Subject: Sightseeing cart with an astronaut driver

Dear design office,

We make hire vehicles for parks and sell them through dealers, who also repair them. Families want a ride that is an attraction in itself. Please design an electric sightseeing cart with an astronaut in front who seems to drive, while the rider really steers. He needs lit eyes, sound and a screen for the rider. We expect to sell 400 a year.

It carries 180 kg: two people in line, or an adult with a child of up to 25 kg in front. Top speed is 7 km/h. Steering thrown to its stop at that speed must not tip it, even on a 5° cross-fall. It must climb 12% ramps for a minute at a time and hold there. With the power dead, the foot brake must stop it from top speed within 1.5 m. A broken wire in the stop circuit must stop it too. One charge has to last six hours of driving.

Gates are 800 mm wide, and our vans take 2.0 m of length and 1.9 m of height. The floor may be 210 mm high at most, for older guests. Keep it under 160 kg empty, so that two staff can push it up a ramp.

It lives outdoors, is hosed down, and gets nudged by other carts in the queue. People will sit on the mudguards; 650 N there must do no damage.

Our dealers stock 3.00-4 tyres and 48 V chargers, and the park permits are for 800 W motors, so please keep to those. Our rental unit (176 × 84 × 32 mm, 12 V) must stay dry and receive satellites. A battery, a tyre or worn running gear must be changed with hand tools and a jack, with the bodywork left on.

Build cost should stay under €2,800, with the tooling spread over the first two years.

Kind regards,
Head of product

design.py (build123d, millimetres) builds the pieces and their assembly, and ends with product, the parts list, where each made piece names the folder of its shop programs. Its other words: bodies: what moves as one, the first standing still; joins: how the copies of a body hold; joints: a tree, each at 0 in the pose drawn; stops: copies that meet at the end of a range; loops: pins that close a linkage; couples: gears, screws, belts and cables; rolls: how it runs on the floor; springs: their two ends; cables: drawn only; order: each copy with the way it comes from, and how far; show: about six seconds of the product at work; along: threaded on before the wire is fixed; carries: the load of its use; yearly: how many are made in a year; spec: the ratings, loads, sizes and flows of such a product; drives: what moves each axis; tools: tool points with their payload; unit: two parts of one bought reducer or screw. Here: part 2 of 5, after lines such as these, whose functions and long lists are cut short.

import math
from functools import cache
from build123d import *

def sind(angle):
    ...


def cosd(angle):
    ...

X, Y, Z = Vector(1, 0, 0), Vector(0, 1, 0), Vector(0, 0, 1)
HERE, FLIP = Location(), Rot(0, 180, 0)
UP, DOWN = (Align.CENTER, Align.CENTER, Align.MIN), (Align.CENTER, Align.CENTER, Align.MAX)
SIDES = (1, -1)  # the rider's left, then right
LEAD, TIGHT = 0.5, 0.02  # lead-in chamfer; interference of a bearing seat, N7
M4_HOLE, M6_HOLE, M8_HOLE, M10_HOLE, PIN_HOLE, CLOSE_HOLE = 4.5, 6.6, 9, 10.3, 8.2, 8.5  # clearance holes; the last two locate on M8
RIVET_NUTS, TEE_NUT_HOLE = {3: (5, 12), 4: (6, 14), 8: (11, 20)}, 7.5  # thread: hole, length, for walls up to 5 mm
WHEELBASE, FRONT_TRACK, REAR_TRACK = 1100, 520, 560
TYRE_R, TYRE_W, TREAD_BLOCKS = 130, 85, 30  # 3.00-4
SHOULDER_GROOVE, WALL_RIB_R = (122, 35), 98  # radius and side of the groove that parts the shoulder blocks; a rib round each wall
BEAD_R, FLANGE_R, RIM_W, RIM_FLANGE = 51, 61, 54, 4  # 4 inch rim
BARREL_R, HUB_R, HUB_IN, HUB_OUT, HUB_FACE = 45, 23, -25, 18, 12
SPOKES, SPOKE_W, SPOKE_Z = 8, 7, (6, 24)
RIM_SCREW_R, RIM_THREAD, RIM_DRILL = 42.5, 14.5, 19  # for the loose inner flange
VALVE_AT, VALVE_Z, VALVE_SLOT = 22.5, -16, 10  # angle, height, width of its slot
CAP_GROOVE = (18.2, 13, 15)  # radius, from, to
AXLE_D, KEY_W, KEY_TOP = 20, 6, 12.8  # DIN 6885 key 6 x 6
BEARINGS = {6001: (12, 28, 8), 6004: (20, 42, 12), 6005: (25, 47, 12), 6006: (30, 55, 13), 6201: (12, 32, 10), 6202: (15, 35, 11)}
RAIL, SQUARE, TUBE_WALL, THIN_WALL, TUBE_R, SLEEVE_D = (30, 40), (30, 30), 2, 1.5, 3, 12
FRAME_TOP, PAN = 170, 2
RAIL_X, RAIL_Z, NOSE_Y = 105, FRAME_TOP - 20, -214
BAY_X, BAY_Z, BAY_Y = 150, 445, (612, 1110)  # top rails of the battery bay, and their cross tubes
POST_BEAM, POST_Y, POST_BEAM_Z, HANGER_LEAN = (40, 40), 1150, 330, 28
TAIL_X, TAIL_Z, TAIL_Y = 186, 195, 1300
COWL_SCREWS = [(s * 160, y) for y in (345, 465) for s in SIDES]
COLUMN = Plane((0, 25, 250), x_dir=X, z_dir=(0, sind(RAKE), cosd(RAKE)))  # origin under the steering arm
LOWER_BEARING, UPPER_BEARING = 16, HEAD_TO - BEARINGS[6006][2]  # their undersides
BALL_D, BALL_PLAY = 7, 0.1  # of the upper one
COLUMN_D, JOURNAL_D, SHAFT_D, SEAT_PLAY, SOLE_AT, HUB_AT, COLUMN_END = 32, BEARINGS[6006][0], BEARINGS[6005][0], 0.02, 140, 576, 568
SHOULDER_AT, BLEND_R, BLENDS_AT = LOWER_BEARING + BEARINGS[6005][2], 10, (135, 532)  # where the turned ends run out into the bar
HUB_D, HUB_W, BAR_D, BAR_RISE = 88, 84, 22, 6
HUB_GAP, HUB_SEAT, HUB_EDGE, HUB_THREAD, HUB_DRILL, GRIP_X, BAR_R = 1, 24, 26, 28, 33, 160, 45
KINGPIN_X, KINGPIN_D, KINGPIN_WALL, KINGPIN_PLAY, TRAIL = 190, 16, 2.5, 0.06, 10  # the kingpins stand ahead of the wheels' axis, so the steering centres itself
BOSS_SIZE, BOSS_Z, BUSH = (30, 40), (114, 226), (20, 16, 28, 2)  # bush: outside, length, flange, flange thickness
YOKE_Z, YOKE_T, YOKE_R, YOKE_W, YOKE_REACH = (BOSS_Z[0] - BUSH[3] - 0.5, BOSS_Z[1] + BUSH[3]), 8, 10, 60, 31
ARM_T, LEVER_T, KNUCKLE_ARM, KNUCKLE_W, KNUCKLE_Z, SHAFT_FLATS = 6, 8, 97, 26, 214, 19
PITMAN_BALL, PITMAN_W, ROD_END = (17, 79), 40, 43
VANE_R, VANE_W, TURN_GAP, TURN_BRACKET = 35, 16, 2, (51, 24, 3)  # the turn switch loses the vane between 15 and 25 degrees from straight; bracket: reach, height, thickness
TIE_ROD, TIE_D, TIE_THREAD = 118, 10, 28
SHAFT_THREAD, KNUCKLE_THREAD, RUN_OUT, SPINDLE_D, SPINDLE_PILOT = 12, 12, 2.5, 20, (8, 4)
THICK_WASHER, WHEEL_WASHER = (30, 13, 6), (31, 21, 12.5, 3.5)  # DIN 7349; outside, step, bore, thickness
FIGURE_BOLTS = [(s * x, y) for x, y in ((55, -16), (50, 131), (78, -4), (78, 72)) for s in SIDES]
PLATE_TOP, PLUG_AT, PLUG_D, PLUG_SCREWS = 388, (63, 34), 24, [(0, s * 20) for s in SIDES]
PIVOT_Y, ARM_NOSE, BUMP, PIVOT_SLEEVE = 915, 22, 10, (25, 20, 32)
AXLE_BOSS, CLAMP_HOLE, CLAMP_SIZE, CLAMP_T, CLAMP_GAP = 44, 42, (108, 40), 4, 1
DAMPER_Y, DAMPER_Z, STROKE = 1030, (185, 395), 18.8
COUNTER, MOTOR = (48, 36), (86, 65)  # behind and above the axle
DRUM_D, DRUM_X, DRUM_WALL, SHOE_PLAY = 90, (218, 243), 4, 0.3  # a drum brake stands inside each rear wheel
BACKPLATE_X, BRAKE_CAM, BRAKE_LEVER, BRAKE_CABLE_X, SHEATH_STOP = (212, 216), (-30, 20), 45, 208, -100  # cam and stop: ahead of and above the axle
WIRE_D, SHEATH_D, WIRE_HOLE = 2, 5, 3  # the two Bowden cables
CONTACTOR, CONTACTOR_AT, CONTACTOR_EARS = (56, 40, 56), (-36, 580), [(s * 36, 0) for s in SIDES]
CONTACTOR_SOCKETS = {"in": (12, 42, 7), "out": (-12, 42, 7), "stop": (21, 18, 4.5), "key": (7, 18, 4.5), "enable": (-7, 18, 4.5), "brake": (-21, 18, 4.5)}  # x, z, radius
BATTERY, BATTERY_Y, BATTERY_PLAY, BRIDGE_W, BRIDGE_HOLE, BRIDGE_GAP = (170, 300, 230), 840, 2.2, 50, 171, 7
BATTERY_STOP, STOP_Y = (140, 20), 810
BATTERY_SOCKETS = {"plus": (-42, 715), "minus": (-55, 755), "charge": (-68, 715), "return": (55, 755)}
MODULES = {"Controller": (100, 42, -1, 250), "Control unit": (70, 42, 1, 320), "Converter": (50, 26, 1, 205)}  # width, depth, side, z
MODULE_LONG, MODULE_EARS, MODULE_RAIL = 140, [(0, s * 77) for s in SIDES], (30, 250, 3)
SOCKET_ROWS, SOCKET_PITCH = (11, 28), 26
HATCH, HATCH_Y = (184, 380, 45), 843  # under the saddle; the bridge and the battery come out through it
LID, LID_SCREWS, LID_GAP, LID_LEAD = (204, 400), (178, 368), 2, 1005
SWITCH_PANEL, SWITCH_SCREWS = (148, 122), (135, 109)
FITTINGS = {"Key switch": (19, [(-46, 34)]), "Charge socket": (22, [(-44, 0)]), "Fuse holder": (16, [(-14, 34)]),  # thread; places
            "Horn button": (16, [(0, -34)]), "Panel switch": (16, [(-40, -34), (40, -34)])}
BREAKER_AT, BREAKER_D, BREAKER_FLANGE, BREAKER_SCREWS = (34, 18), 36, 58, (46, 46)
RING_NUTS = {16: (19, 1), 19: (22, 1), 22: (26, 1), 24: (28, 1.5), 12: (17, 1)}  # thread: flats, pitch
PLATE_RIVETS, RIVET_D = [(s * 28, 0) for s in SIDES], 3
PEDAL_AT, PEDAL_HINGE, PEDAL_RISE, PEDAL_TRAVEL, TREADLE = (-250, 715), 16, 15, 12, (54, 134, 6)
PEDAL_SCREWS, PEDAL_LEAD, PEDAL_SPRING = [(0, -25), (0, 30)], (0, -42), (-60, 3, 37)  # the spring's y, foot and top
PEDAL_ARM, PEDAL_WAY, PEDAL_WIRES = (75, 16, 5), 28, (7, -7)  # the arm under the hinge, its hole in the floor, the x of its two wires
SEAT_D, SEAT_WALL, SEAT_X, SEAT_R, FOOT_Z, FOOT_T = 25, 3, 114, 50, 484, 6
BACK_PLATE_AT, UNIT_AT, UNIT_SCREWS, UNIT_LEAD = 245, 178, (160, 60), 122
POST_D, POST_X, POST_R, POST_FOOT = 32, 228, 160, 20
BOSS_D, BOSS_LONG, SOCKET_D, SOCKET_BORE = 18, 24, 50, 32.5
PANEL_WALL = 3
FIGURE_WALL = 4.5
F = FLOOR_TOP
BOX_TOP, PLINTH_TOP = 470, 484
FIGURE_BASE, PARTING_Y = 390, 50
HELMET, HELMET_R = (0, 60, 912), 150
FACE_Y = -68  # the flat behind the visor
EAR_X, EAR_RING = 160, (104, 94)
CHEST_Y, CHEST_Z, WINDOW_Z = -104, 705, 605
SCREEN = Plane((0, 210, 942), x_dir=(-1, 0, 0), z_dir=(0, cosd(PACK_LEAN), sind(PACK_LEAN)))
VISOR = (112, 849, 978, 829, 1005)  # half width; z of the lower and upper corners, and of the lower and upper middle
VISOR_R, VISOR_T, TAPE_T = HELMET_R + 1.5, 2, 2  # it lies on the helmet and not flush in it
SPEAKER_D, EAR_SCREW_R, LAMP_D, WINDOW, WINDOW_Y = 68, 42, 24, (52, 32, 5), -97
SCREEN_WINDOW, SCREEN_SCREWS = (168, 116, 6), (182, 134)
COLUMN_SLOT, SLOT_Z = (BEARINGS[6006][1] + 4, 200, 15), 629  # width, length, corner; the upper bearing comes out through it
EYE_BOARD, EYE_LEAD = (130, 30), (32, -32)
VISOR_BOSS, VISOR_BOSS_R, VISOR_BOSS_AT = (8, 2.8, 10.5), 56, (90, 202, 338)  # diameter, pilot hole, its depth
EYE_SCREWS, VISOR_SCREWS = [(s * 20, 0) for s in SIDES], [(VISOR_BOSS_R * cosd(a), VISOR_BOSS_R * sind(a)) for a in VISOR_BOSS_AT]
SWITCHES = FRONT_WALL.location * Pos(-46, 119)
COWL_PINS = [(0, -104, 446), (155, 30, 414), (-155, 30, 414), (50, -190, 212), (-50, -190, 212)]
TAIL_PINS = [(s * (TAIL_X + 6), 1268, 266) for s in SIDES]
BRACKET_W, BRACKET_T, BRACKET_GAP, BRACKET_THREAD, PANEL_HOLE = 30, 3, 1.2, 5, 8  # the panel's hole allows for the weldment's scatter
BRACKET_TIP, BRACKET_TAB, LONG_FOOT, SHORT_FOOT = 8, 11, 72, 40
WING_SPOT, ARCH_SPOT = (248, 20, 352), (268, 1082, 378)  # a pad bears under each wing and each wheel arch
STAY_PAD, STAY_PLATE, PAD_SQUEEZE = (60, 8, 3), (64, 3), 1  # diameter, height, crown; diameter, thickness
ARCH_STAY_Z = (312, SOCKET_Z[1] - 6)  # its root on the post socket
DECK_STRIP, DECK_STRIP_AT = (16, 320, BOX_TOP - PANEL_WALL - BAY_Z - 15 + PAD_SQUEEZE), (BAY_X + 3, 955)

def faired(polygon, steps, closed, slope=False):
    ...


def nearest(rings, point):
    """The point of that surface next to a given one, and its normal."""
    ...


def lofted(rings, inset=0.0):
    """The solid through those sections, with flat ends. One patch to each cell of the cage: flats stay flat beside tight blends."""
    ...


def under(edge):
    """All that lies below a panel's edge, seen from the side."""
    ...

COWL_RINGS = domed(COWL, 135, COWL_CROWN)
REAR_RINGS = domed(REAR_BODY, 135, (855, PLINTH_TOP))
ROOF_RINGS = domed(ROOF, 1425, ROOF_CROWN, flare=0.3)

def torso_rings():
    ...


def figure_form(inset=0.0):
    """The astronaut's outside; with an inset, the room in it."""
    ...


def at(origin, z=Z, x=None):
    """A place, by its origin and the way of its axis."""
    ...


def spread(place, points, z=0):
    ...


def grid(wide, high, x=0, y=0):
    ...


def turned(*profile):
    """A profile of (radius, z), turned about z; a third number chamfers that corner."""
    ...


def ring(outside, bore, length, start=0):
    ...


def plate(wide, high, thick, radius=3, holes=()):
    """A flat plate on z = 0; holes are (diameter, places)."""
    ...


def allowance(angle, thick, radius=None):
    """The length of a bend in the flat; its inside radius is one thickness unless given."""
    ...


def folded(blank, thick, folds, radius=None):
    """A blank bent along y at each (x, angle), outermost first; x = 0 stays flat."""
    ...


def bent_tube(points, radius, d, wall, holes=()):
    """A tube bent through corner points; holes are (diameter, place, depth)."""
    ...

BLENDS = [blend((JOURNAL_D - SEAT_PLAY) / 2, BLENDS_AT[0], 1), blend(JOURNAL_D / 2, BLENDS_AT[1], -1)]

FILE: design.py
def column_blank():
    """It runs through the upper bearing without a step; its shoulder stands on the lower one, where it is hardly bent."""
    thread, seat, (lower, upper) = SHAFT_THREAD / 2, (SHAFT_D - SEAT_PLAY) / 2, BLENDS
    with BuildPart() as column:
        with BuildSketch(Plane.XZ):
            with BuildLine():
                RadiusArc(*lower[:2], BLEND_R)
                Line(lower[1], upper[1])
                RadiusArc(upper[1], upper[0], BLEND_R)
                Polyline(upper[0], (0, BLENDS_AT[1]), (0, BLENDS_AT[0]), lower[0])
            make_face()
        revolve(axis=Axis.Z)
        add(turned((0, -22), (thread, -22, 1.5), (thread, 0.5), (seat, 0.5, LEAD), (seat, SHOULDER_AT), (lower[0][0], SHOULDER_AT, LEAD), lower[0], (0, BLENDS_AT[0])))
        add(turned((0, BLENDS_AT[1]), upper[0], (JOURNAL_D / 2, COLUMN_END, 1), (0, COLUMN_END)))
    return column.part


def make_column():
    """One bar from the steering arm's square to the hub."""
    with BuildPart() as column:
        add(column_blank())
        with PolarLocations((SHAFT_FLATS - 0.05) / 2 + 5, 4):
            Box(10, 40, LEVER_T + 1, align=UP, mode=Mode.SUBTRACT)
        with Locations(at((0, 0, HUB_AT + HUB_SCREWS[0][0]), Y)):
            Hole(PIN_HOLE / 2)
    return column.part


def make_arm_spacer():
    return ring(32, 26, LOWER_BEARING - LEVER_T)


def make_steering_arm():
    """Its square is broached; the vane in front faces the turn switch."""
    spread, reach = PITMAN_BALL
    with BuildPart() as arm:
        with BuildSketch():
            Rectangle(3 * VANE_R, VANE_W)
            Circle(VANE_R, mode=Mode.INTERSECT)
            Circle(PITMAN_W / 2)
            with Locations((reach / 2, 0)):
                Rectangle(reach, PITMAN_W)
            with Locations((reach, 0)):
                SlotCenterToCenter(2 * spread, 30, rotation=90)
                with Locations(*((0, s * spread) for s in SIDES)):
                    Circle(M10_HOLE / 2, mode=Mode.SUBTRACT)
            Rectangle(SHAFT_FLATS, SHAFT_FLATS, mode=Mode.SUBTRACT)
        extrude(amount=LEVER_T)
    return arm.part


BOSS_OFFSET = (BOSS_SIZE[1] - BOSS_SIZE[0]) / 2


def make_kingpin_boss():
    """It turns on the kingpin and carries spindle and arm; a pilot hole on each side serves both hands."""
    pilot, deep = SPINDLE_PILOT
    with BuildPart() as boss:
        with Locations((0, BOSS_OFFSET)):
            Box(*BOSS_SIZE, BOSS_Z[1] - BOSS_Z[0], align=UP)
        Hole(BUSH[0] / 2)
        chamfer(boss.edges().filter_by(GeomType.CIRCLE), LEAD)
        with Locations(*(at((s * BOSS_SIZE[0] / 2, TRAIL, TYRE_R - BOSS_Z[0]), X * s) for s in SIDES)):
            add(turned((0, 0), (pilot / 2, 0), (pilot / 2, -deep), (0, -deep - 0.3 * pilot)), mode=Mode.SUBTRACT)
    return boss.part


def make_kingpin():
    """A ground sleeve, which its bolt clamps between the yoke's lugs. With the wheel jacked up the bolt draws out downward, and the cowl stays on."""
    long, r = YOKE_Z[1] - YOKE_Z[0], (KINGPIN_D - KINGPIN_PLAY) / 2
    return turned((KINGPIN_D / 2 - KINGPIN_WALL, 0), (r, 0, 0.3), (r, long, 0.3), (KINGPIN_D / 2 - KINGPIN_WALL, long))


SPINDLE_SEAT = FRONT_TRACK / 2 - KINGPIN_X + HUB_IN
SPINDLE_NUT = SPINDLE_SEAT + HUB_FACE - HUB_IN
SPINDLE_END = SPINDLE_NUT + 21


def make_spindle():
    """z is measured from the kingpin."""
    pilot, body, seat, thread = SPINDLE_PILOT[0] / 2 - 0.03, SPINDLE_D / 2, BEARINGS[6202][0] / 2 - 0.01, KNUCKLE_THREAD / 2
    face = BOSS_SIZE[0] / 2
    foot = face - SPINDLE_PILOT[1] + 0.5
    return turned((0, foot), (pilot, foot, LEAD), (pilot, face), (body, face), (body, SPINDLE_SEAT), (seat, SPINDLE_SEAT),
                  (seat, SPINDLE_NUT - 2, LEAD), (thread, SPINDLE_NUT - 2), (thread, SPINDLE_END, 1.2), (0, SPINDLE_END))


def make_front_wheel_washer():
    """Its step clamps the bearing's inner ring; its rim keeps the wheel on if the bearing breaks up."""
    outside, step, bore, thick = WHEEL_WASHER
    return turned((bore / 2, 0), (step / 2, 0), (step / 2, 1), (outside / 2, 1), (outside / 2, thick), (bore / 2, thick))


def make_knuckle_arm():
    """Welded to the back of the kingpin boss; x is measured from the kingpin."""
    with BuildPart() as arm:
        with BuildSketch():
            with Locations((KNUCKLE_ARM, 0)):
                Rectangle(KNUCKLE_ARM - BOSS_OFFSET - BOSS_SIZE[1] / 2, KNUCKLE_W, align=(Align.MAX, Align.CENTER))
                Circle(KNUCKLE_W / 2)
                Circle(M10_HOLE / 2, mode=Mode.SUBTRACT)
        extrude(amount=LEVER_T)
    return arm.part


def make_kingpin_bush():
    outside, long, flange, thick = BUSH
    return turned((KINGPIN_D / 2, -long), (outside / 2, -long, LEAD), (outside / 2, 0), (flange / 2, 0), (flange / 2, thick), (KINGPIN_D / 2, thick, 0.8))


def make_tie_rod():
    """Both ends have right-hand threads"""
    return turned((0, 0), (TIE_D / 2, 0, 1), (TIE_D / 2, TIE_ROD, 1), (0, TIE_ROD))


def make_rod_end():
    """DIN ISO 12240-4, series K, M10 female."""
    with BuildPart() as end:
        Cylinder(14, 10.5)
        with Locations(at((0, 0, 0), X)):
            add(turned((0, 11), (5, 11), (7.5, 17), (7.5, 36), (9, 37), (9, ROD_END), (5, ROD_END), (5, 22), (0, 22)))
        Sphere(9.6, mode=Mode.SUBTRACT)
    return end.part


def make_rod_end_ball():
    with BuildPart() as ball:
        Sphere(9.5)
        Box(30, 30, 14, mode=Mode.INTERSECT)
        Hole(5.02)
    return ball.part


HUB_SCREWS = [(-22, 0), (BAR_RISE, 0), *((x, s * z) for x, z in ((-14, 22), (23, 16)) for s in SIDES)]  # along the column, along the bar; the first two pin column and bar


def hub_half(side):
    """z lies along the bar, x up the column. The halves stand apart, so that the screws squeeze column and bar."""
    with BuildPart() as half:
        Cylinder(HUB_D / 2, HUB_W)
        fillet(half.edges().filter_by(GeomType.CIRCLE), HUB_EDGE)
        with Locations((BAR_RISE, 0)):
            Hole(BAR_D / 2)
        with Locations(at((COLUMN_END - HUB_AT, 0, 0), -X)):
            Cylinder(JOURNAL_D / 2, HUB_D, align=UP, mode=Mode.SUBTRACT)
        split(bisect_by=Plane(Y * side * HUB_GAP / 2, z_dir=Y * side))
    return half.part


def make_handlebar_hub():
    with BuildPart() as hub:
        add(hub_half(-1))
        with Locations(*(at((x, 0, z), -Y) for x, z in HUB_SCREWS)):
            add(turned((0, 0), (4, 0), (4, HUB_THREAD), (3.4, HUB_THREAD), (3.4, HUB_DRILL - 2), (0, HUB_DRILL)), mode=Mode.SUBTRACT)
    return hub.part


def make_hub_clamp():
    with BuildPart() as clamp:
        add(hub_half(1))
        with Locations(*(at((x, HUB_SEAT, z), Y) for x, z in HUB_SCREWS)):
            Cylinder(7.5, HUB_D, align=UP, mode=Mode.SUBTRACT)
            Hole(CLOSE_HOLE / 2)
    return clamp.part


BAR = COLUMN.from_local_coords((0, 0, HUB_AT + BAR_RISE))
BAR_HALF = [(78, 0, 0), (GRIP_X, 118, -12), (GRIP_X, 94, 222)]
BAR_PATH = [*((-x, y, z) for x, y, z in BAR_HALF[::-1]), *BAR_HALF]
POD_SCREW, POD_SOCKET = at((0, -BAR_D / 2 - 10, -18), -Y), (0, 18.2, -30)


def make_handlebar():
    return bent_tube(BAR_PATH, BAR_R, BAR_D, TUBE_WALL, [(PIN_HOLE, at((0, 0, 0), COLUMN.y_dir), 2 * BAR_D)])


def make_column_boot():
    folds, r = [(29 - 1.2 * k - 3 * (k % 2), -7 * k - 2) for k in range(7)], COLUMN_D / 2
    return turned((25, 0), (27, 0), *folds, (r + 2.5, -48), (r + 2.5, -56), (r - 0.7, -56), (r - 0.7, -48), *((fold - 2.5, z) for fold, z in folds[::-1]))


def make_grip():
    return turned((10.6, -150), (15, -150, 2), (15, -130), (16.5, -95), (15, -50), (15, -30), (10.6, -30))


def make_stop_pod():
    with BuildPart() as pod:
        add(turned((11, -30), (21, -30), (21, 16), (0, 16), (0, 0), (11, 0)))
        fillet(pod.edges().filter_by(GeomType.CIRCLE).group_by(Axis.Z)[-1], 10)
        with Locations((0, 0, 16)):
            Cylinder(9, 4, align=UP)
        with Locations(at((-18, 0, -12), -X)):
            Cylinder(6, 6, align=UP)  # horn push
        with Locations(POD_SOCKET):
            Cylinder(2.6, 8, align=DOWN)
        with Locations(POD_SCREW):
            Cylinder(2, 24, mode=Mode.SUBTRACT)
    return pod.part


def make_throttle_pod():
    with BuildPart() as pod:
        with BuildSketch(Plane.XZ):
            Polygon((-24, -30), (40, -30), (52, -12), (52, 8), (-24, 34), align=None)
        extrude(amount=26, both=True)
        fillet(pod.edges(), 7)
        Cylinder(11, 30, align=DOWN, mode=Mode.SUBTRACT)
        with Locations((28, 12, -30)):
            Box(16, 8, 30, align=DOWN)  # thumb lever
        with Locations(POD_SOCKET):
            Cylinder(2.6, 8, align=DOWN)
        with Locations(POD_SCREW):
            Cylinder(2, 24, mode=Mode.SUBTRACT)
    return pod.part


# ---- Wheels
def make_tyre():
    half = TYRE_W / 2
    with BuildPart() as tyre:
        with BuildSketch(Plane.XZ) as section:
            Polygon(*whole_section([(BEAD_R - 1.2, RIM_W / 2), (FLANGE_R + 1, RIM_W / 2), (FLANGE_R + 3, half - 9), (80, half), (TYRE_R - 4, half - 1), (TYRE_R, 12)]), align=None)
            fillet([v for v in section.vertices() if 70 < v.X < TYRE_R - 1], 24)
            with Locations((90, 0)):
                RectangleRounded(62, 68, 24, mode=Mode.SUBTRACT)  # the air
            with Locations(*((TYRE_R, z) for z in (-21, -7, 7, 21))):
                Rectangle(9, 3, mode=Mode.SUBTRACT)
            with Locations(*((SHOULDER_GROOVE[0], s * SHOULDER_GROOVE[1]) for s in SIDES)):
                Circle(2.5, mode=Mode.SUBTRACT)
            with Locations(*((WALL_RIB_R, s * (half - 1)) for s in SIDES)):
                Circle(1.5)
        revolve(axis=Axis.Z)
        with Locations(*(Rot(0, 0, (k + 0.5) * 360 / TREAD_BLOCKS) * Pos(TYRE_R - 1, 0, s * 28) * Rot(0, -s * 20, 0) for k in range(TREAD_BLOCKS) for s in SIDES)):
            Box(14, 4, 44, mode=Mode.SUBTRACT)
        with Locations(Rot(0, 0, VALVE_AT)):
            add(bent_tube([(BEAD_R + 10, 0, VALVE_Z), (34, 0, VALVE_Z), (34, 0, 14)], 8, 7.5, 2))  # bent valve TR87
    return tyre.part


def whole_section(half):
    return [*((r, -z) for r, z in half), *half[::-1]]


RIM_SCREWS = [(RIM_SCREW_R * cosd(a), RIM_SCREW_R * sind(a)) for a in range(45, 360, 90)]


def spoked(hub, barrel, foot):
    """Hub and barrel, joined by drafted spokes that flare at both ends; screw bosses run from the spokes down to foot."""
    (low, high), half = SPOKE_Z, SPOKE_W / 2
    with BuildPart() as spoke:
        with BuildSketch(Plane.XY.offset(low)) as plan:
            Polygon(*whole_section([(HUB_R - 3, half + 3.5), (HUB_R + 1.5, half), (BARREL_R - 2, half), (BARREL_R + 3, half + 5)]), align=None)
            fillet([v for v in plan.vertices() if abs(v.Y) < half + 1], 3)
        extrude(amount=high - low + 2, taper=3)
        split(bisect_by=Plane((BARREL_R + 3, 0, high), z_dir=(-0.3, 0, 1)), keep=Keep.BOTTOM)
    with BuildPart() as wheel:
        add([hub, barrel])
        with PolarLocations(0, SPOKES):
            add(spoke.part)
        with Locations(*spread(HERE, RIM_SCREWS, low)):
            Cone(7.5 - 0.04 * (low - foot), 7.5, low - foot, align=DOWN)
    return wheel.part


def rim(mouth, *bore):
    """A split rim: the tyre slides on from the inner side, its valve into the slot, and the rim ring shuts it in."""
    inner, outer, part, (groove, low, high) = RIM_W / 2, RIM_W / 2 + RIM_FLANGE, SPOKE_Z[0], CAP_GROOVE
    hub = turned((HUB_R - 0.04 * (part - HUB_IN), HUB_IN), (HUB_R, part), (HUB_R - 0.04 * (HUB_OUT - part), HUB_OUT),
                 (mouth, HUB_OUT, LEAD), (mouth, high), (groove, high), (groove, low), (mouth, low), *bore)
    barrel = turned((BARREL_R, part), (BARREL_R + 0.04 * (inner + part), -inner), (BEAD_R, -inner, 1), (BEAD_R, inner), (FLANGE_R, inner),
                    (FLANGE_R, outer, 1), (BARREL_R + 0.04 * (outer - part), outer))
    with BuildPart() as wheel:
        add(spoked(hub, barrel, -inner))
        with Locations(Rot(0, 0, VALVE_AT) * Pos(BEAD_R, 0, VALVE_Z + VALVE_SLOT / 2)):
            Box(16, VALVE_SLOT, RIM_W, align=DOWN, mode=Mode.SUBTRACT)
        with Locations(*spread(HERE, RIM_SCREWS, -inner)):
            add(turned((0, 0), (3, 0), (3, RIM_THREAD), (2.5, RIM_THREAD), (2.5, RIM_DRILL - 1.5), (0, RIM_DRILL)), mode=Mode.SUBTRACT)
    return wheel.part


def make_rim_ring():
    with BuildPart() as flange:
        add(ring(2 * FLANGE_R, 66, RIM_FLANGE))
        with Locations(*RIM_SCREWS):
            Hole(M6_HOLE / 2)
    return flange.part


def make_front_rim():
    seat, wide = BEARINGS[6202][1] - TIGHT, BEARINGS[6202][2]
    return rim(seat / 2, (seat / 2, HUB_FACE - wide), (15, HUB_FACE - wide), (15, HUB_IN + wide), (seat / 2, HUB_IN + wide), (seat / 2, HUB_IN, LEAD))


def make_rear_rim():
    with BuildPart() as wheel:
        add(rim(17.5, (17.5, HUB_FACE), (AXLE_D / 2, HUB_FACE), (AXLE_D / 2, HUB_IN, LEAD)))
        with Locations((KEY_TOP / 2, 0, HUB_IN)):
            Box(KEY_TOP, KEY_W, HUB_FACE - HUB_IN, align=UP, mode=Mode.SUBTRACT)
    return wheel.part


def make_hub_spacer():
    return ring(20, 16, HUB_FACE - HUB_IN - 2 * BEARINGS[6202][2])


def make_hub_cap():
    return turned((16, -4.85), (17.2, -4.85), (17.9, -3.4), (17.9, -3.2), (17.4, -3.2), (17.4, 0), (20, 0), (18, 20, 3), (0, 20), (0, 18.5), (15, 18.5, 2))


def make_inner_ring(number):
    bore, outside, wide = BEARINGS[number]
    r = bore / 2 + 0.16 * (outside - bore)
    return turned((bore / 2, 0, LEAD), (r, 0), (r, wide), (bore / 2, wide, LEAD))


def make_outer_ring(number):
    bore, outside, wide = BEARINGS[number]
    r = bore / 2 + 0.16 * (outside - bore) + 0.05
    return turned((r, 0), (outside / 2, 0, LEAD), (outside / 2, wide, LEAD), (r, wide))


def make_floating_ring(make_ring, number, mode):
    """Only its balls hold the floating bearing's inner ring endwise; they are drawn as one bead on it, which runs in the outer ring"""
    bore, outside, wide = BEARINGS[number]
    with BuildPart() as floating:
        add(make_ring(number))
        with Locations((0, 0, wide / 2)):
            Torus((bore + outside) / 4, BALL_D / 2 + BALL_PLAY * (mode == Mode.SUBTRACT), mode=mode)
    return floating.part


# ---- Swing arm and dampers
def make_pivot_sleeve():
    outside, bore, half = (size / 2 for size in PIVOT_SLEEVE)
    return turned((bore, -half), (outside, -half), (outside, half), (bore, half, LEAD))


def make_pivot_bush():
    """The rubber is bonded to its core and twists; it is drawn turning on it"""
    return ring(20, 14.1, 32, -16)


def make_pivot_core():
    return ring(14, 10.1, 36, -18)


def make_axle_plate():
    return plate(*CLAMP_SIZE, ARM_T, 5, [(M8_HOLE, [(s * CLAMP_HOLE, 0) for s in SIDES])])


def hat(wide, high, thick, hole, end, breadth, d):
    """Blank and folds of a strap over something wide and high, with holes and ends so far from its middle."""
    bend = allowance(90, thick)
    first = wide / 2 - thick + bend / 2
    second = first + high - 3 * thick + bend
    shift = second + bend / 2 - wide / 2 - 2 * thick
    with BuildSketch() as blank:
        RectangleRounded(2 * (end + shift), breadth, 4)
        with Locations(*((s * (hole + shift), 0) for s in SIDES)):
            Circle(d / 2, mode=Mode.SUBTRACT)
    return blank.sketch, thick, [(second, 90), (-second, 90), (first, -90), (-first, -90)]


def clamp_blank():
    """Its feet stand clear of the axle plate, so that the bolts squeeze the axle's boss."""
    return hat(AXLE_BOSS + 0.4, AXLE_BOSS - CLAMP_GAP, CLAMP_T, CLAMP_HOLE, CLAMP_SIZE[0] / 2, CLAMP_SIZE[1], M8_HOLE)


def make_axle_clamp():
    return folded(*clamp_blank())


def bridge_blank():
    """It straps the battery down, from front to rear."""
    return hat(BATTERY[1] + 2 * BATTERY_PLAY, BATTERY[2] + BRIDGE_GAP, PAN, BRIDGE_HOLE, BRIDGE_HOLE + 12, BRIDGE_W, M6_HOLE)


def make_battery_bridge():
    return folded(*bridge_blank())


def make_side_pad():
    return plate(*BATTERY_STOP, 3)


def make_battery_pad():
    return plate(40, 80, BRIDGE_GAP + 3, 1)


def with_eye(part):
    with BuildPart() as damper:
        add(part)
        with Locations(at((0, 0, 0), X)):
            Cylinder(14, 22)
            Cylinder(8, 29.8)
            Hole(5.05)
    return damper.part


def make_damper_body():
    return with_eye(turned((0, 10), (9, 10), (9, 26), (25, 26), (25, 32), (14, 32), (14, 125), (5.1, 125), (5.1, 117), (11, 117), (11, 45), (0, 45)))


def make_damper_rod():
    """From the upper eye down: spring seat, bump stop, rod and piston."""
    return with_eye(turned((0, -103), (10.9, -103), (10.9, -93), (5, -93), (5, STROKE - 85), (12, STROKE - 85), (12, -58), (25, -58), (25, -52), (9, -52), (9, -10), (0, -10)))


def make_damper_spring():
    """The room that its coils take"""
    return ring(46, 30, 120)


# ---- Transaxle. Its z lies along the axle, x rearward and y up; gears are drawn without teeth
CASE_SPLIT, CASE_END, CASE_WALL, TUBE_END = -55, -110, 5, 248
HUB_SEAT_X = REAR_TRACK / 2 + HUB_IN
CASE_BOLTS = [(-56, -14), (-30, 50), (40, 92), (124, 104), (132, 26), (52, -28)]


def case_outline(inset):
    with BuildSketch() as outline:
        for centre, r in (((0, 0), 55), (MOTOR, 54)):
            with Locations(centre):
                Circle(r - inset)
        with Locations(Pos(MOTOR[0] / 2, MOTOR[1] / 2) * Rot(0, 0, math.degrees(math.atan2(*MOTOR[::-1])))):
            Rectangle(math.hypot(*MOTOR), 2 * (53.5 - inset))
        if not inset:
            with Locations(*CASE_BOLTS):
                Circle(8)
    return outline.sketch


def make_axle_case(side):
    """One half of the gear case, with its axle tube."""
    face = 0 if side > 0 else CASE_END
    with BuildPart() as case:
        with BuildSketch(Plane.XY.offset(CASE_SPLIT)):
            add(case_outline(0))
        extrude(amount=face - CASE_SPLIT)
        with Locations(at((0, 0, 0), Z * side)):
            add(turned((0, side * face), (26, side * face), (26, side * face + 14), (19, side * face + 24), (19, 216), (26, 224), (26, TUBE_END), (0, TUBE_END)))
            with Locations((0, 0, BAY_X - 22)):
                add(plate(AXLE_BOSS, AXLE_BOSS, 44, 4))
            with Locations(*((0, 0, BAY_X + s * 22.3 - 2) for s in SIDES)):
                add(plate(AXLE_BOSS, AXLE_BOSS + 6, 4, 4))  # collars beside the clamp
            add(turned((0, side * face - 6), (21, side * face - 6), (21, side * face + 8), (14, side * face + 8), (14, 228), (21, 228), (21, TUBE_END), (0, TUBE_END)), mode=Mode.SUBTRACT)
        with BuildSketch(Plane.XY.offset(CASE_SPLIT)):
            add(case_outline(CASE_WALL))
        extrude(amount=face - side * CASE_WALL - CASE_SPLIT, mode=Mode.SUBTRACT)
        _, seat, wide = BEARINGS[6001 if side > 0 else 6201]
        with Locations(at((*COUNTER, face - side * CASE_WALL), Z * -side)):
            add(ring(seat + 8, seat, wide))
        if side > 0:
            with Locations(MOTOR):
                Hole(10)
        else:
            with BuildSketch(Plane.XY.offset(face)):
                with Locations(*CASE_BOLTS):
                    RegularPolygon(5.7, 6)
            extrude(amount=-4)
    return case.part


def make_half_shaft(side):
    """With its side gear; z runs outward."""
    centre, nut = side * -72, HUB_SEAT_X + HUB_FACE - HUB_IN
    with BuildPart() as shaft:
        add(turned((0, centre + 10), (12, centre + 10), (19, centre + 17), (19, centre + 20), (9.97, centre + 20), (9.97, HUB_SEAT_X - 5), (13, HUB_SEAT_X - 5), (13, HUB_SEAT_X),
                   (9.98, HUB_SEAT_X), (9.98, nut - 1, LEAD), (7, nut - 1), (7, nut + 22, 1.2), (0, nut + 22)))
        with Locations((9.5, 0, HUB_SEAT_X + 18)):
            Box(6, KEY_W - 0.04, 28)
    return shaft.part


def make_differential():
    with BuildPart() as cage:
        add(turned((10.1, -100), (18, -100), (32, -90), (32, -50), (47.8, -50), (47.8, -32), (40, -32), (40, -42), (10.1, -42), (10.1, -51.8), (26, -51.8), (26, -88), (21, -92.2), (10.1, -92.2)))
        with Locations(at((0, 0, -72), X)):
            Cylinder(5, 70, mode=Mode.SUBTRACT)
        with Locations(at((0, 0, -71), Y)):
            Cylinder(16, 70, mode=Mode.SUBTRACT)
    return cage.part


def make_spider():
    """Cross pin with its two bevel pinions."""
    return turned(*whole_section([(0, 31), (5, 31), (5, 21), (14, 21), (14, 17), (9.5, 12.5), (5, 12.5)]))


def make_countershaft():
    return turned((0, -104.5), (5.97, -104.5), (5.97, -94.9), (8, -94.9), (8, -52), (12, -52), (12, -28), (39.6, -28), (39.6, -16), (8, -16), (8, -13.1), (5.97, -13.1), (5.97, -5.5), (0, -5.5))


def make_unit_bearing(number):
    bore, outside, wide = BEARINGS[number]
    return ring(outside, bore, wide)


def make_axle_seal():
    return turned((9.2, 0), (12, 0), (12, 4), (19, 4), (19, 0), (21.5, 0), (21.5, 7), (9.2, 7))


def make_motor_case():
    with BuildPart() as case:
        add(turned((10, 0), (52, 0), (52, 14), (50, 14), (50, 112), (52, 112), (52, 126, 2), (10, 126), (10, 123), (16, 123), (16, 113), (20, 113), (20, 120), (46, 120), (46, 6), (20, 6), (20, 13), (16, 13), (16, 3), (10, 3)))
        with Locations(at((-49, 0, 100), -X)):
            Cylinder(8, 12, align=UP)  # lead gland
    return case.part


def make_motor_stator():
    return turned((27, 30), (30, 30), (30, 18, 3), (43, 18, 3), (43, 30), (46, 30), (46, 85), (43, 85), (43, 97, 3), (30, 97, 3), (30, 85), (27, 85))


def make_motor_rotor():
    """Pinion, shaft and magnets."""
    return turned((0, -29), (8, -29), (8, -14), (5.97, -14), (5.97, 13.1), (8, 13.1), (8, 30), (26.4, 30), (26.4, 85), (8, 85), (8, 112.9), (5.97, 112.9), (5.97, 142), (0, 142))


def make_hall_board():
    return ring(76, 44, 1.6, 97)


def make_brake_disc():
    return turned((5.97, 131.2), (32, 131.2), (32, 136.8), (11, 136.8), (11, 141), (5.97, 141))


def make_brake():
    """Spring-applied, with its freewheel lever."""
    with BuildPart() as brake:
        add(turned((12, 126), (42, 126), (42, 164, 3), (0, 164), (0, 144), (13, 144), (13, 137), (35, 137), (35, 131), (12, 131)))
        with Locations((58, 0, 150)):
            Box(36, 12, 3)
        with Locations((76, 0, 150)):
            Box(14, 18, 10)
    return brake.part


def make_brake_drum():
    """Its neck is fast on the half shaft's collar, so that the wheel comes off alone; z runs outward."""
    r, (mouth, back) = DRUM_D / 2, DRUM_X
    return turned((r, mouth), (r + DRUM_WALL, mouth), (r + DRUM_WALL, back, 1), (31, back), (31, HUB_SEAT_X - 1, 1), (13, HUB_SEAT_X - 1), (13, HUB_SEAT_X - 5),
                  (27, HUB_SEAT_X - 5), (27, back - DRUM_WALL), (r, back - DRUM_WALL))


def make_backplate(side):
    """Fast on the axle tube, with two shoes and an arm for the cable's adjuster. The shoes are drawn fixed and without their springs"""
    r, (near, far), cam, wire = DRUM_D / 2, BACKPLATE_X, (BRAKE_CAM[0], side * BRAKE_CAM[1]), side * (BRAKE_CAM[1] - BRAKE_LEVER)
    with BuildPart() as backplate:
        with BuildSketch(Plane.XY.offset(near)):
            Circle(r + DRUM_WALL + 1)
            with Locations((SHEATH_STOP, wire)):
                Rectangle(-SHEATH_STOP, 20, align=(Align.MIN, Align.CENTER))
            Circle(19, mode=Mode.SUBTRACT)
        extrude(amount=far - near)
        with BuildSketch(Plane.XY.offset(far)):
            Circle(r - SHOE_PLAY)
            Circle(r - 12, mode=Mode.SUBTRACT)
            Rectangle(2 * DRUM_D, 13, rotation=math.degrees(math.atan2(*cam[::-1])), mode=Mode.SUBTRACT)
        extrude(amount=DRUM_X[1] - DRUM_WALL - 1 - far)
        with Locations(at((SHEATH_STOP, wire, BRAKE_CABLE_X), X, Y)):
            Box(20, 2 * (far - BRAKE_CABLE_X), 6, align=UP)
            Cylinder(4, 12, align=DOWN)
            Cylinder(WIRE_HOLE / 2, 30, mode=Mode.SUBTRACT)
        with Locations((*cam, far)):
            Hole(5.05, far - near)
    return backplate.part


def make_brake_lever():
    """With the cam that spreads the shoes; x runs down to the wire's eye."""
    near, far = BACKPLATE_X
    with BuildPart() as lever:
        with BuildSketch(Plane.XY.offset(BRAKE_CABLE_X)):
            SlotCenterPoint((BRAKE_LEVER / 2, 0), (0, 0), 14)
            with Locations((BRAKE_LEVER, 0)):
                Circle(3, mode=Mode.SUBTRACT)
        extrude(amount=2, both=True)
        add(turned((0, BRAKE_CABLE_X), (6, BRAKE_CABLE_X), (6, near - 0.1), (5, near - 0.1), (5, far + 0.1), (6, far + 0.1), (6, far + 2), (0, far + 2)))
        with Locations((0, 0, far + 2)):
            Box(5, 10, 18, align=UP)
        with Locations(at((BRAKE_LEVER, 0, BRAKE_CABLE_X), Y)):
            Cylinder(WIRE_D / 2 + 0.2, 16, mode=Mode.SUBTRACT)
    return lever.part


# ---- Electric units
def make_contactor():
    """Its keyed sockets face rearward: two for the main poles, and four that join the stop circuit to its coil"""
    wide, deep, _ = CONTACTOR
    with BuildPart() as contactor:
        add(plate(wide + 28, deep, 2, 4, [(M4_HOLE, CONTACTOR_EARS)]))
        add(plate(*CONTACTOR, 2))
        for x, z, r in CONTACTOR_SOCKETS.values():
            with Locations(at((x, deep / 2, z), Y)):
                Cylinder(r, 6, align=UP)
    return contactor.part


def make_battery():
    """With two carrying handles and four keyed sockets on top."""
    with BuildPart() as pack:
        Box(*BATTERY, align=UP)
        fillet(pack.edges(), 6)
        with Locations(*((x, y - BATTERY_Y, BATTERY[2]) for x, y in BATTERY_SOCKETS.values())):
            Cylinder(9, 8, align=UP)
        with Locations(*((s * 55, 0, BATTERY[2]) for s in SIDES)):
            Box(16, 112, 32, align=UP)
            Box(16, 96, 25, align=UP, mode=Mode.SUBTRACT)
    return pack.part


def make_module(name):
    """A sealed finned case with two ears; its keyed sockets face up, along x"""
    wide, high, long = *MODULES[name][:2], MODULE_LONG
    with BuildPart() as module:
        add(plate(wide, long + 28, 2, 5, [(M4_HOLE, MODULE_EARS)]))
        Box(wide, long, high - 5, align=UP)
        with Locations((0, 0, 3)):
            Box(wide - 5, long - 5, high - 11, align=UP, mode=Mode.SUBTRACT)
        with Locations((0, 0, high - 5)):
            with GridLocations(0, 7, 1, long // 7):
                Box(wide, 2.5, 5, align=UP)
        with Locations(*(at((wide / 2, k * SOCKET_PITCH, z), X) for k in range(-2, 3) for z in SOCKET_ROWS if z < high)):
            Cylinder(7, 6, align=UP)
        with Locations(at((-wide / 4, long / 2, 8), Y)):
            Cylinder(1.5, 8, mode=Mode.SUBTRACT)  # breather, behind a membrane
    return module.part


def make_controller_board():
    """Transistors, relay, capacitors and processor."""
    with BuildPart() as board:
        Box(MODULES["Controller"][0] - 5, MODULE_LONG - 8, 1.6, align=UP)
        with Locations((-38, 0)):
            with GridLocations(0, 18, 1, 6):
                Box(5, 10, 20, align=UP)
        with Locations((-12, -30), (-12, -5), (-12, 20)):
            Cylinder(8, 24, align=UP)
        with Locations((24, 40)):
            Box(26, 30, 22, align=UP)
        with Locations((24, -25)):
            Box(12, 12, 3, align=UP)
    return board.part


def make_rental_unit():
    with BuildPart() as unit:
        add(plate(176, 84, 32, 8))
        with Locations(*grid(*UNIT_SCREWS)):
            Cylinder(2, 10, align=UP, mode=Mode.SUBTRACT)
    return unit.part


def stemmed(d, deep, *face):
    """A round fitting on a threaded stem; face is its profile in front of the wall."""
    return turned((0, -deep), (d / 2, -deep, LEAD), (d / 2, 0), *face)


def make_ring_nut(d):
    with BuildPart() as nut:
        with BuildSketch():
            RegularPolygon(RING_NUTS[d][0] / 2, 6, major_radius=False)
            Circle(d / 2, mode=Mode.SUBTRACT)
        extrude(amount=4 if d < 24 else 8)
    return nut.part


def make_fitting(name):
    d = FITTINGS[name][0]
    with BuildPart() as fitting:
        add(stemmed(d, 32, (d / 2 + 3, 0), (d / 2 + 3, 3, 1), (d / 2 - 2, 3), (d / 2 - 2, 6, 1), (0, 6)))
        if name == "Key switch":
            with Locations(at((0, 0, 15), X)):
                Cylinder(10, 3)
        if name == "Fuse holder":
            add(plate(23, 23, 3))
        if name == "Panel switch":
            with Locations(Pos(0, 0, 4) * Rot(15, 0, 0)):
                Cone(1.5, 2.5, 14, align=UP)
    return fitting.part


def make_breaker():
    """Its rocker lies under a weather boot."""
    with BuildPart() as breaker:
        with BuildSketch():
            RectangleRounded(32, 46, 6)
        extrude(amount=16, taper=8)
        fillet(breaker.edges().group_by(Axis.Z)[-1], 3)
        add(plate(BREAKER_FLANGE, BREAKER_FLANGE, 3, 5, [(M4_HOLE, grid(*BREAKER_SCREWS))]))
        Cylinder(BREAKER_D / 2 - 0.3, 32, align=DOWN)
    return breaker.part


def make_figure_plug():
    """A flanged receptacle on the figure's sole; the harness is plugged in from below, through the figure plate."""
    with BuildPart() as plug:
        add(plate(30, 52, 3, 14, [(M4_HOLE, PLUG_SCREWS)]))
        add(turned((0, -14), (PLUG_D / 2 - 0.3, -14, 1), (PLUG_D / 2 - 0.3, 22, 1), (0, 22)))
    return plug.part


def make_turn_switch():
    """z = 0 is its sensing face."""
    return turned((0, 0), (6, 0, LEAD), (6, 40), (5, 40), (5, 50), (0, 50))

def treadle_plane(pressed=0):
    """The treadle's underside."""
    return Plane(Pos(0, 0, PEDAL_HINGE) * Rot(pressed - PEDAL_RISE, 0, 0) * Pos(0, 0, 9))


def make_pedal_base():
    """Its origin lies under the hinge. The block at its toe holds the Hall sensor and stops the treadle."""
    with BuildPart() as base:
        with Locations((0, -80)):
            Box(36, 18, 50, align=UP)
        split(bisect_by=treadle_plane(PEDAL_TRAVEL), keep=Keep.BOTTOM)
        with Locations((0, -25)):
            add(plate(44, 134, 3, 6, [(M6_HOLE, [(x, y + 25) for x, y in PEDAL_SCREWS])]))
        Box(32, 14, PEDAL_HINGE, align=UP)
        with Locations(at((0, 0, PEDAL_HINGE), X)):
            Cylinder(8, 32)
        Box(PEDAL_ARM[2] + 0.6, PEDAL_WAY, 4 * PEDAL_HINGE, mode=Mode.SUBTRACT)
        with Locations(at((0, 0, PEDAL_HINGE), X)):
            Cylinder(3, TREADLE[0])
        with Locations(PEDAL_LEAD):
            Cylinder(5, 14, align=DOWN)  # socket
    return base.part


def make_pedal_treadle():
    """Ribbed; its heels rest on the base, and its arm reaches through the floor to pull both brake cables."""
    (wide, long, thick), (reach, broad, arm) = TREADLE, PEDAL_ARM
    with BuildPart() as treadle:
        with BuildSketch(Plane.YZ):
            Polygon((-9, 8), (6, 5), (8, 3), (14, 3), (10, PEDAL_HINGE + 9), (-14, PEDAL_HINGE + 15), align=None)
            with Locations((0, PEDAL_HINGE)):
                Circle(3.05, mode=Mode.SUBTRACT)
        extrude(amount=wide / 2 - 2, both=True)
        Box(32.4, 60, 80, mode=Mode.SUBTRACT)
        with BuildSketch(Plane.YZ):
            Polygon(*((s * y, PEDAL_HINGE + z) for s in SIDES for y, z in ((4, -reach), (broad / 2, -30), (broad / 2, 12))[::s]), align=None)
            with Locations((0, PEDAL_HINGE)):
                Circle(3.05, mode=Mode.SUBTRACT)
        extrude(amount=arm / 2, both=True)
        with Locations(at((0, 0, PEDAL_HINGE - reach), X)):
            Cylinder(5, 2 * PEDAL_WIRES[0] + 8)
        with Locations(treadle_plane().location * Pos(0, 10 - long / 2)):
            add(plate(wide, long, thick, 8))
            with Locations((0, -22, thick)), GridLocations(0, 14, 1, 6):
                Box(wide - 10, 5, 3)
        with Locations((0, PEDAL_SPRING[0], PEDAL_SPRING[2])):
            Cylinder(9, 7.5, align=UP)
        with Locations(PEDAL_SCREWS[0]):
            Hole(6)  # for the driver
    return treadle.part


def make_pedal_spring():
    """The room that its coils take"""
    return ring(16, 12.4, PEDAL_SPRING[2] - PEDAL_SPRING[1])


def make_chest_lamp():
    return stemmed(LAMP_D, 26, (30, 0), (30, 3, 1), (20, 6), (12, 7), (11, 6), (9, 7.5), (0, 8))


def make_range_sensor():
    wide, high, corner = WINDOW
    with BuildPart() as sensor:
        add(plate(wide + 12, high + 12, 3, 8))
        with Locations((0, 0, -22)):
            add(plate(wide - 0.3, high - 0.3, 22, corner))
        with Locations((0, 0, -FIGURE_WALL - 3.9)):
            Box(wide + 1, 10, 3)  # barbs
        with Locations((0, 0, 3)):
            add(ring(22, 16, 1))
    return sensor.part


def make_rear_sensor():
    with BuildPart() as sensor:
        add(plate(44, 24, 40, 4))
        with Locations(at((0, -12, 28), -Y)):
            Cylinder(9, 2, align=UP)
        Cylinder(3, 15, align=UP, mode=Mode.SUBTRACT)
    return sensor.part


EAR_SCREWS = [(EAR_SCREW_R * sind(a), EAR_SCREW_R * cosd(a)) for a in (0, 120, 240)]


def make_speaker():
    flange, grille = (d / 2 for d in EAR_RING)
    with BuildPart() as speaker:
        add(turned((0, -34), (22, -34), (22, -18), (SPEAKER_D / 2 - 1, -6), (SPEAKER_D / 2 - 1, 0), (flange, 0), (flange, 2), (grille - 0.3, 2), (grille - 0.3, 5), (40, 6), (22, 8), (0, 8.5)))
        with Locations(*spread(HERE, EAR_SCREWS, 3)):
            Hole(M4_HOLE / 2)
            Cylinder(4, 6, align=UP, mode=Mode.SUBTRACT)
    return speaker.part


def make_ear_ring():
    return ring(*EAR_RING, 2)


def make_screen():
    wide, high, corner = SCREEN_WINDOW
    with BuildPart() as screen:
        add(plate(wide + 26, high + 30, 4, 8, [(M4_HOLE, grid(*SCREEN_SCREWS))]))
        with Locations((0, 0, -24)):
            add(plate(wide - 2, high - 2, 24, corner))
        with Locations((0, 0, 4)):
            Box(154, 92, 1, mode=Mode.SUBTRACT)
    return screen.part


def make_eye_board():
    return plate(*EYE_BOARD, 1.6, 8, [(3.2, EYE_SCREWS)])


PANEL_SCREWS = grid(*SWITCH_SCREWS) + grid(*BREAKER_SCREWS, *BREAKER_AT)


def make_switch_panel():
    return plate(*SWITCH_PANEL, 3, 6, [(M4_HOLE, PANEL_SCREWS), (BREAKER_D, [BREAKER_AT]), *((d + 0.3, places) for d, places in FITTINGS.values())])


def make_rating_plate():
    return plate(66, 56, 0.5, 3, [(RIVET_D, PLATE_RIVETS)])


def make_plate_rivet():
    """Drawn without its bulge behind the wall"""
    return turned((0.8, -8), (RIVET_D / 2, -8), (RIVET_D / 2, 0), (3.2, 0), (2, 0.9), (0.8, 0.9))


def make_hatch_lid():
    return plate(*LID, PANEL_WALL, 20, [(M4_HOLE, grid(*LID_SCREWS)), (14, [(0, LID_LEAD - HATCH_Y)])])


def make_hatch_seal():
    """Closed-cell foam, squeezed by a third."""
    with BuildPart() as seal:
        add(plate(*LID, 1.5 * LID_GAP, 20, [(M6_HOLE, grid(*LID_SCREWS))]))
        add(plate(*HATCH[:2], 1.5 * LID_GAP, HATCH[2]), mode=Mode.SUBTRACT)
    return seal.part


def make_grommet(hole, wall=PAN):
    r = hole / 2
    return turned((r - 4, -2), (r + 3, -2, 1), (r + 3, 0), (r, 0), (r, wall), (r + 1, wall), (r + 1, wall + 2, 0.8), (r - 4, wall + 2))


# ---- Figure, visor and panels
FACE = at((0, FACE_Y, HELMET[2]), -Y, X)
CHEST, SENSOR, SLOT = at((0, CHEST_Y, CHEST_Z), -Y, X), at((0, WINDOW_Y, WINDOW_Z), -Y, X), at((0, 210, SLOT_Z), Y, X)
SOLE, PLUG = Pos(0, 0, FIGURE_BASE) * FLIP, Pos(*PLUG_AT, FIGURE_BASE) * FLIP
EARS = [at((s * EAR_X, HELMET[1], HELMET[2]), X * s, Y * s) for s in SIDES]


@cache
def panel_form(name, inset=0):
    return lofted({"cowl": COWL_RINGS, "rear": REAR_RINGS, "roof": ROOF_RINGS}[name], inset)


@cache
def panel_pins():
    """The three screws under the belt, the two on the nose and the two on the tail, square to their panels; x runs downhill."""
    spots = [nearest(rings, point) for rings, points in ((COWL_RINGS, COWL_PINS), (REAR_RINGS, TAIL_PINS)) for point in points]
    return [at(p, normal, normal * normal.Z - Z) for p, normal in spots]


BRACKET_SEAT = -PANEL_WALL - BRACKET_GAP - BRACKET_T
BRACKETS = {  # its first screw, the height of its foot's upper face, the foot's length
    "Front bracket": (0, PLATE_TOP - 4, LONG_FOOT), "Side bracket": (1, PLATE_TOP - 4, LONG_FOOT),
    "Nose bracket": (3, FRAME_TOP + BRACKET_T, LONG_FOOT), "Tail bracket": (5, TAIL_Z + 15 + BRACKET_T, SHORT_FOOT)}


def bracket_blank(name):
    """From under a panel's screw, down, and in under the figure's plate or onto a tube of the frame"""
    k, level, foot = BRACKETS[name]
    pin = Plane(panel_pins()[k]).offset(BRACKET_SEAT)
    angle = round(pin.x_dir.get_angle(-Z), 1)
    knee = pin.from_local_coords((BRACKET_TAB, 0, -BRACKET_T))
    lower = BRACKET_TAB + allowance(angle, BRACKET_T) + knee.Z - level - BRACKET_T + allowance(90, BRACKET_T) / 2
    with BuildSketch() as blank:
        with Locations((-BRACKET_TIP, 0)):
            RectangleRounded(round(BRACKET_TIP + lower + foot), BRACKET_W, 6, align=(Align.MIN, Align.CENTER))
        Circle(BRACKET_THREAD / 2, mode=Mode.SUBTRACT)
    return blank.sketch, BRACKET_T, [(lower, -90), (BRACKET_TAB + allowance(angle, BRACKET_T) / 2, -angle)]


def make_bracket(name):
    return folded(*bracket_blank(name))


def stay_seat(rings, spot):
    """The underside of the stay plate beneath that spot of a panel."""
    p, normal = nearest(rings, spot)
    return Plane(p - normal * (PANEL_WALL + STAY_PAD[1] - PAD_SQUEEZE + STAY_PLATE[1]), Y.cross(normal), normal)


STAY_SEATS = [stay_seat(rings, (s * x, y, z)) for rings, (x, y, z) in ((COWL_RINGS, WING_SPOT), (REAR_RINGS, ARCH_SPOT)) for s in SIDES]


def wing_stay_path():
    """Up from a main rail, and out under the stay plate; x is measured from the cart's middle."""
    seat = STAY_SEATS[0]
    tip = seat.from_local_coords((STAY_PLATE[0] / 2 - 4, 0, -SEAT_D / 2))
    return [Vector(RAIL_X, 0, FRAME_TOP), Vector(RAIL_X, 0, tip.Z + (RAIL_X - tip.X) * seat.x_dir.Z / seat.x_dir.X), Vector(tip.X, 0, tip.Z)]


def make_wing_stay():
    return bent_tube(wing_stay_path(), SEAT_R, SEAT_D, SEAT_WALL)


def arch_stay_plane(k):
    """It stands upright, from a post socket's axis to the stay plate."""
    axis, top = Vector(SIDES[k] * POST_X, POST_Y), STAY_SEATS[k + 2].origin
    way = Vector(top.X, top.Y) - axis
    return Plane(axis, way, way.cross(Z))


def make_arch_stay():
    """A rib on the post socket; one corner of its upper edge meets the stay plate, and the weld fills the vee."""
    seat, (low, high), root = Plane(arch_stay_plane(0).location.inverse() * STAY_SEATS[2].location), ARCH_STAY_Z, SOCKET_D / 2
    middle, normal = seat.origin, seat.z_dir
    outer, inner = ((middle.X + u, middle.Y - (u * normal.X + abs(normal.Z) * ARM_T / 2) / normal.Y) for u in (s * (STAY_PLATE[0] / 2 - 6) for s in SIDES))
    with BuildPart() as stay:
        with BuildSketch():
            Polygon((root, low), (root + 10, low), (outer[0], outer[1] - 14), outer, inner, (root, high), align=None)
        extrude(amount=ARM_T)
    return stay.part


def make_stay_plate():
    with BuildPart() as disc:
        Cylinder(STAY_PLATE[0] / 2, STAY_PLATE[1], align=UP)
    return disc.part


def make_stay_pad():
    d, high, crown = STAY_PAD
    with BuildPart() as pad:
        with BuildSketch(Plane.XZ):
            with BuildLine():
                Polyline((0, high), (0, 0), (d / 2, 0), (d / 2, high - crown))
                TangentArc((0, high), (d / 2, high - crown), tangent=(1, 0))
            make_face()
        revolve(axis=Axis.Z)
    return pad.part


def make_deck_strip():
    return plate(*DECK_STRIP, 1)


def bores(holes):
    """The rooms of holes, each given as (diameter, depth, mouths)."""
    return [Solid.make_cylinder(d / 2, 2 * depth, Plane(mouth).offset(-depth)) for d, depth, mouths in holes for mouth in mouths]


EAR_NUTS = [place for ear in EARS for place in spread(ear, EAR_SCREWS)]
SCREEN_NUTS, PANEL_NUTS = spread(SCREEN.location, grid(*SCREEN_SCREWS)), spread(SWITCHES, PANEL_SCREWS)
PLUG_NUTS, LID_NUTS = spread(PLUG, PLUG_SCREWS), spread(HERE, grid(*LID_SCREWS, y=HATCH_Y), PLINTH_TOP)
FIGURE_HOLES = [
    (LAMP_D + 0.5, 20, [CHEST]), (14, 11, spread(FACE, [EYE_LEAD])), (4, 8, spread(FACE, VISOR_SCREWS)), (*RIVET_NUTS[3], spread(FACE, EYE_SCREWS)),
    (*RIVET_NUTS[4], EAR_NUTS + SCREEN_NUTS + PLUG_NUTS),
    (*RIVET_NUTS[8], spread(SOLE, FIGURE_BOLTS)), (PLUG_D, 20, [PLUG]), (COLUMN_SLOT[0], 45, [COLUMN.location * Pos(0, 0, SOLE_AT) * FLIP])]


def make_figure():
    with BuildPart() as openings:
        with BuildSketch(*EARS):
            Circle(SPEAKER_D / 2)
        with BuildSketch(SCREEN):
            RectangleRounded(*SCREEN_WINDOW)
        with BuildSketch(SENSOR):
            RectangleRounded(*WINDOW)
        extrude(amount=10, both=True)
        with BuildSketch(SLOT):
            RectangleRounded(*COLUMN_SLOT)
        extrude(amount=-50)
    with BuildPart() as figure:
        add(figure_form(), clean=False)
        add(figure_form(FIGURE_WALL), mode=Mode.SUBTRACT, clean=False)
        add([*openings.solids(), *bores(FIGURE_HOLES)], mode=Mode.SUBTRACT, clean=False)
    return figure.part


def visor_outline():
    half, *heights = VISOR
    low, high, bottom, top = (z - HELMET[2] for z in heights)
    with BuildSketch() as outline:
        with BuildLine():
            ThreePointArc((-half, low), (0, bottom), (half, low))
            Line((half, low), (half, high))
            ThreePointArc((half, high), (0, top), (-half, high))
            Line((-half, high), (-half, low))
        make_face()
        fillet(outline.vertices(), 8)
    return outline.sketch


def visor_dome(radius):
    return Solid.make_sphere(radius).moved(Rot(90, 0, -90))


def make_visor():
    """About the helmet's centre; z looks ahead."""
    with BuildPart() as visor:
        extrude(visor_outline().moved(Pos(0, 0, 70)), 85, dir=Z)
        add(visor_dome(VISOR_R + VISOR_T), mode=Mode.INTERSECT)
        add(visor_dome(VISOR_R), mode=Mode.SUBTRACT)
    return visor.part


VISOR_BOSS_TILT = math.degrees(math.asin(VISOR_BOSS_R / VISOR_R))
VISOR_BOSS_LONG = VISOR_R * cosd(VISOR_BOSS_TILT) - (HELMET[1] - FACE_Y) - 0.08  # less the cement


def make_visor_boss():
    """Cemented into the visor; x points to its middle"""
    d, pilot, deep = VISOR_BOSS
    with BuildPart() as boss:
        add(turned((pilot / 2, 0), (d / 2, 0), (d / 2, 20), (0, 20), (0, deep), (pilot / 2, deep - 0.3 * pilot)))
        split(bisect_by=Plane((0, 0, VISOR_BOSS_LONG), z_dir=(-sind(VISOR_BOSS_TILT), 0, cosd(VISOR_BOSS_TILT))), keep=Keep.BOTTOM)
    return boss.part


def make_visor_tape():
    """Foam under the visor's edge, squeezed by a quarter"""
    edge = visor_outline().wire()
    with BuildPart() as tape:
        with BuildSketch(Plane.XY.offset(60)):
            add(Face(edge.offset_2d(-1)))
            add(Face(edge.offset_2d(-5)), mode=Mode.SUBTRACT)
        extrude(amount=95, dir=Z)
        add(visor_dome(VISOR_R), mode=Mode.INTERSECT)
        add(visor_dome(VISOR_R - TAPE_T), mode=Mode.SUBTRACT)
    return tape.part


def trimmed(name, edge, start, end):
    """A formed panel between two y, cut along its edge."""
    with BuildPart() as kept:
        with Locations((0, (start + end) / 2, 100)):
            Box(780, end - start, 1700, align=UP)
        add(under(edge), mode=Mode.SUBTRACT)
    with BuildPart() as panel:
        add(panel_form(name))
        add(kept.part, mode=Mode.INTERSECT, clean=False)
        add(panel_form(name, PANEL_WALL), mode=Mode.SUBTRACT, clean=False)
    return panel.part


BELT_GAP = 3


def waist_outline(gap=BELT_GAP):
    """The cowl's opening, clear of the belt."""
    ring = torso_rings()[3]
    points = [Vector(p[0], p[1]) + Vector(t[1], -t[0]).normalized() * gap for p, t in zip(faired(ring, 4, True), faired(ring, 4, True, True))]
    with BuildSketch() as outline:
        with BuildLine():
            Spline(*points, periodic=True)
        make_face()
    return outline.sketch


COWL_HOLES = [(7, 8, spread(HERE, COWL_SCREWS, F)), (PANEL_HOLE, 7, panel_pins()[:5])]
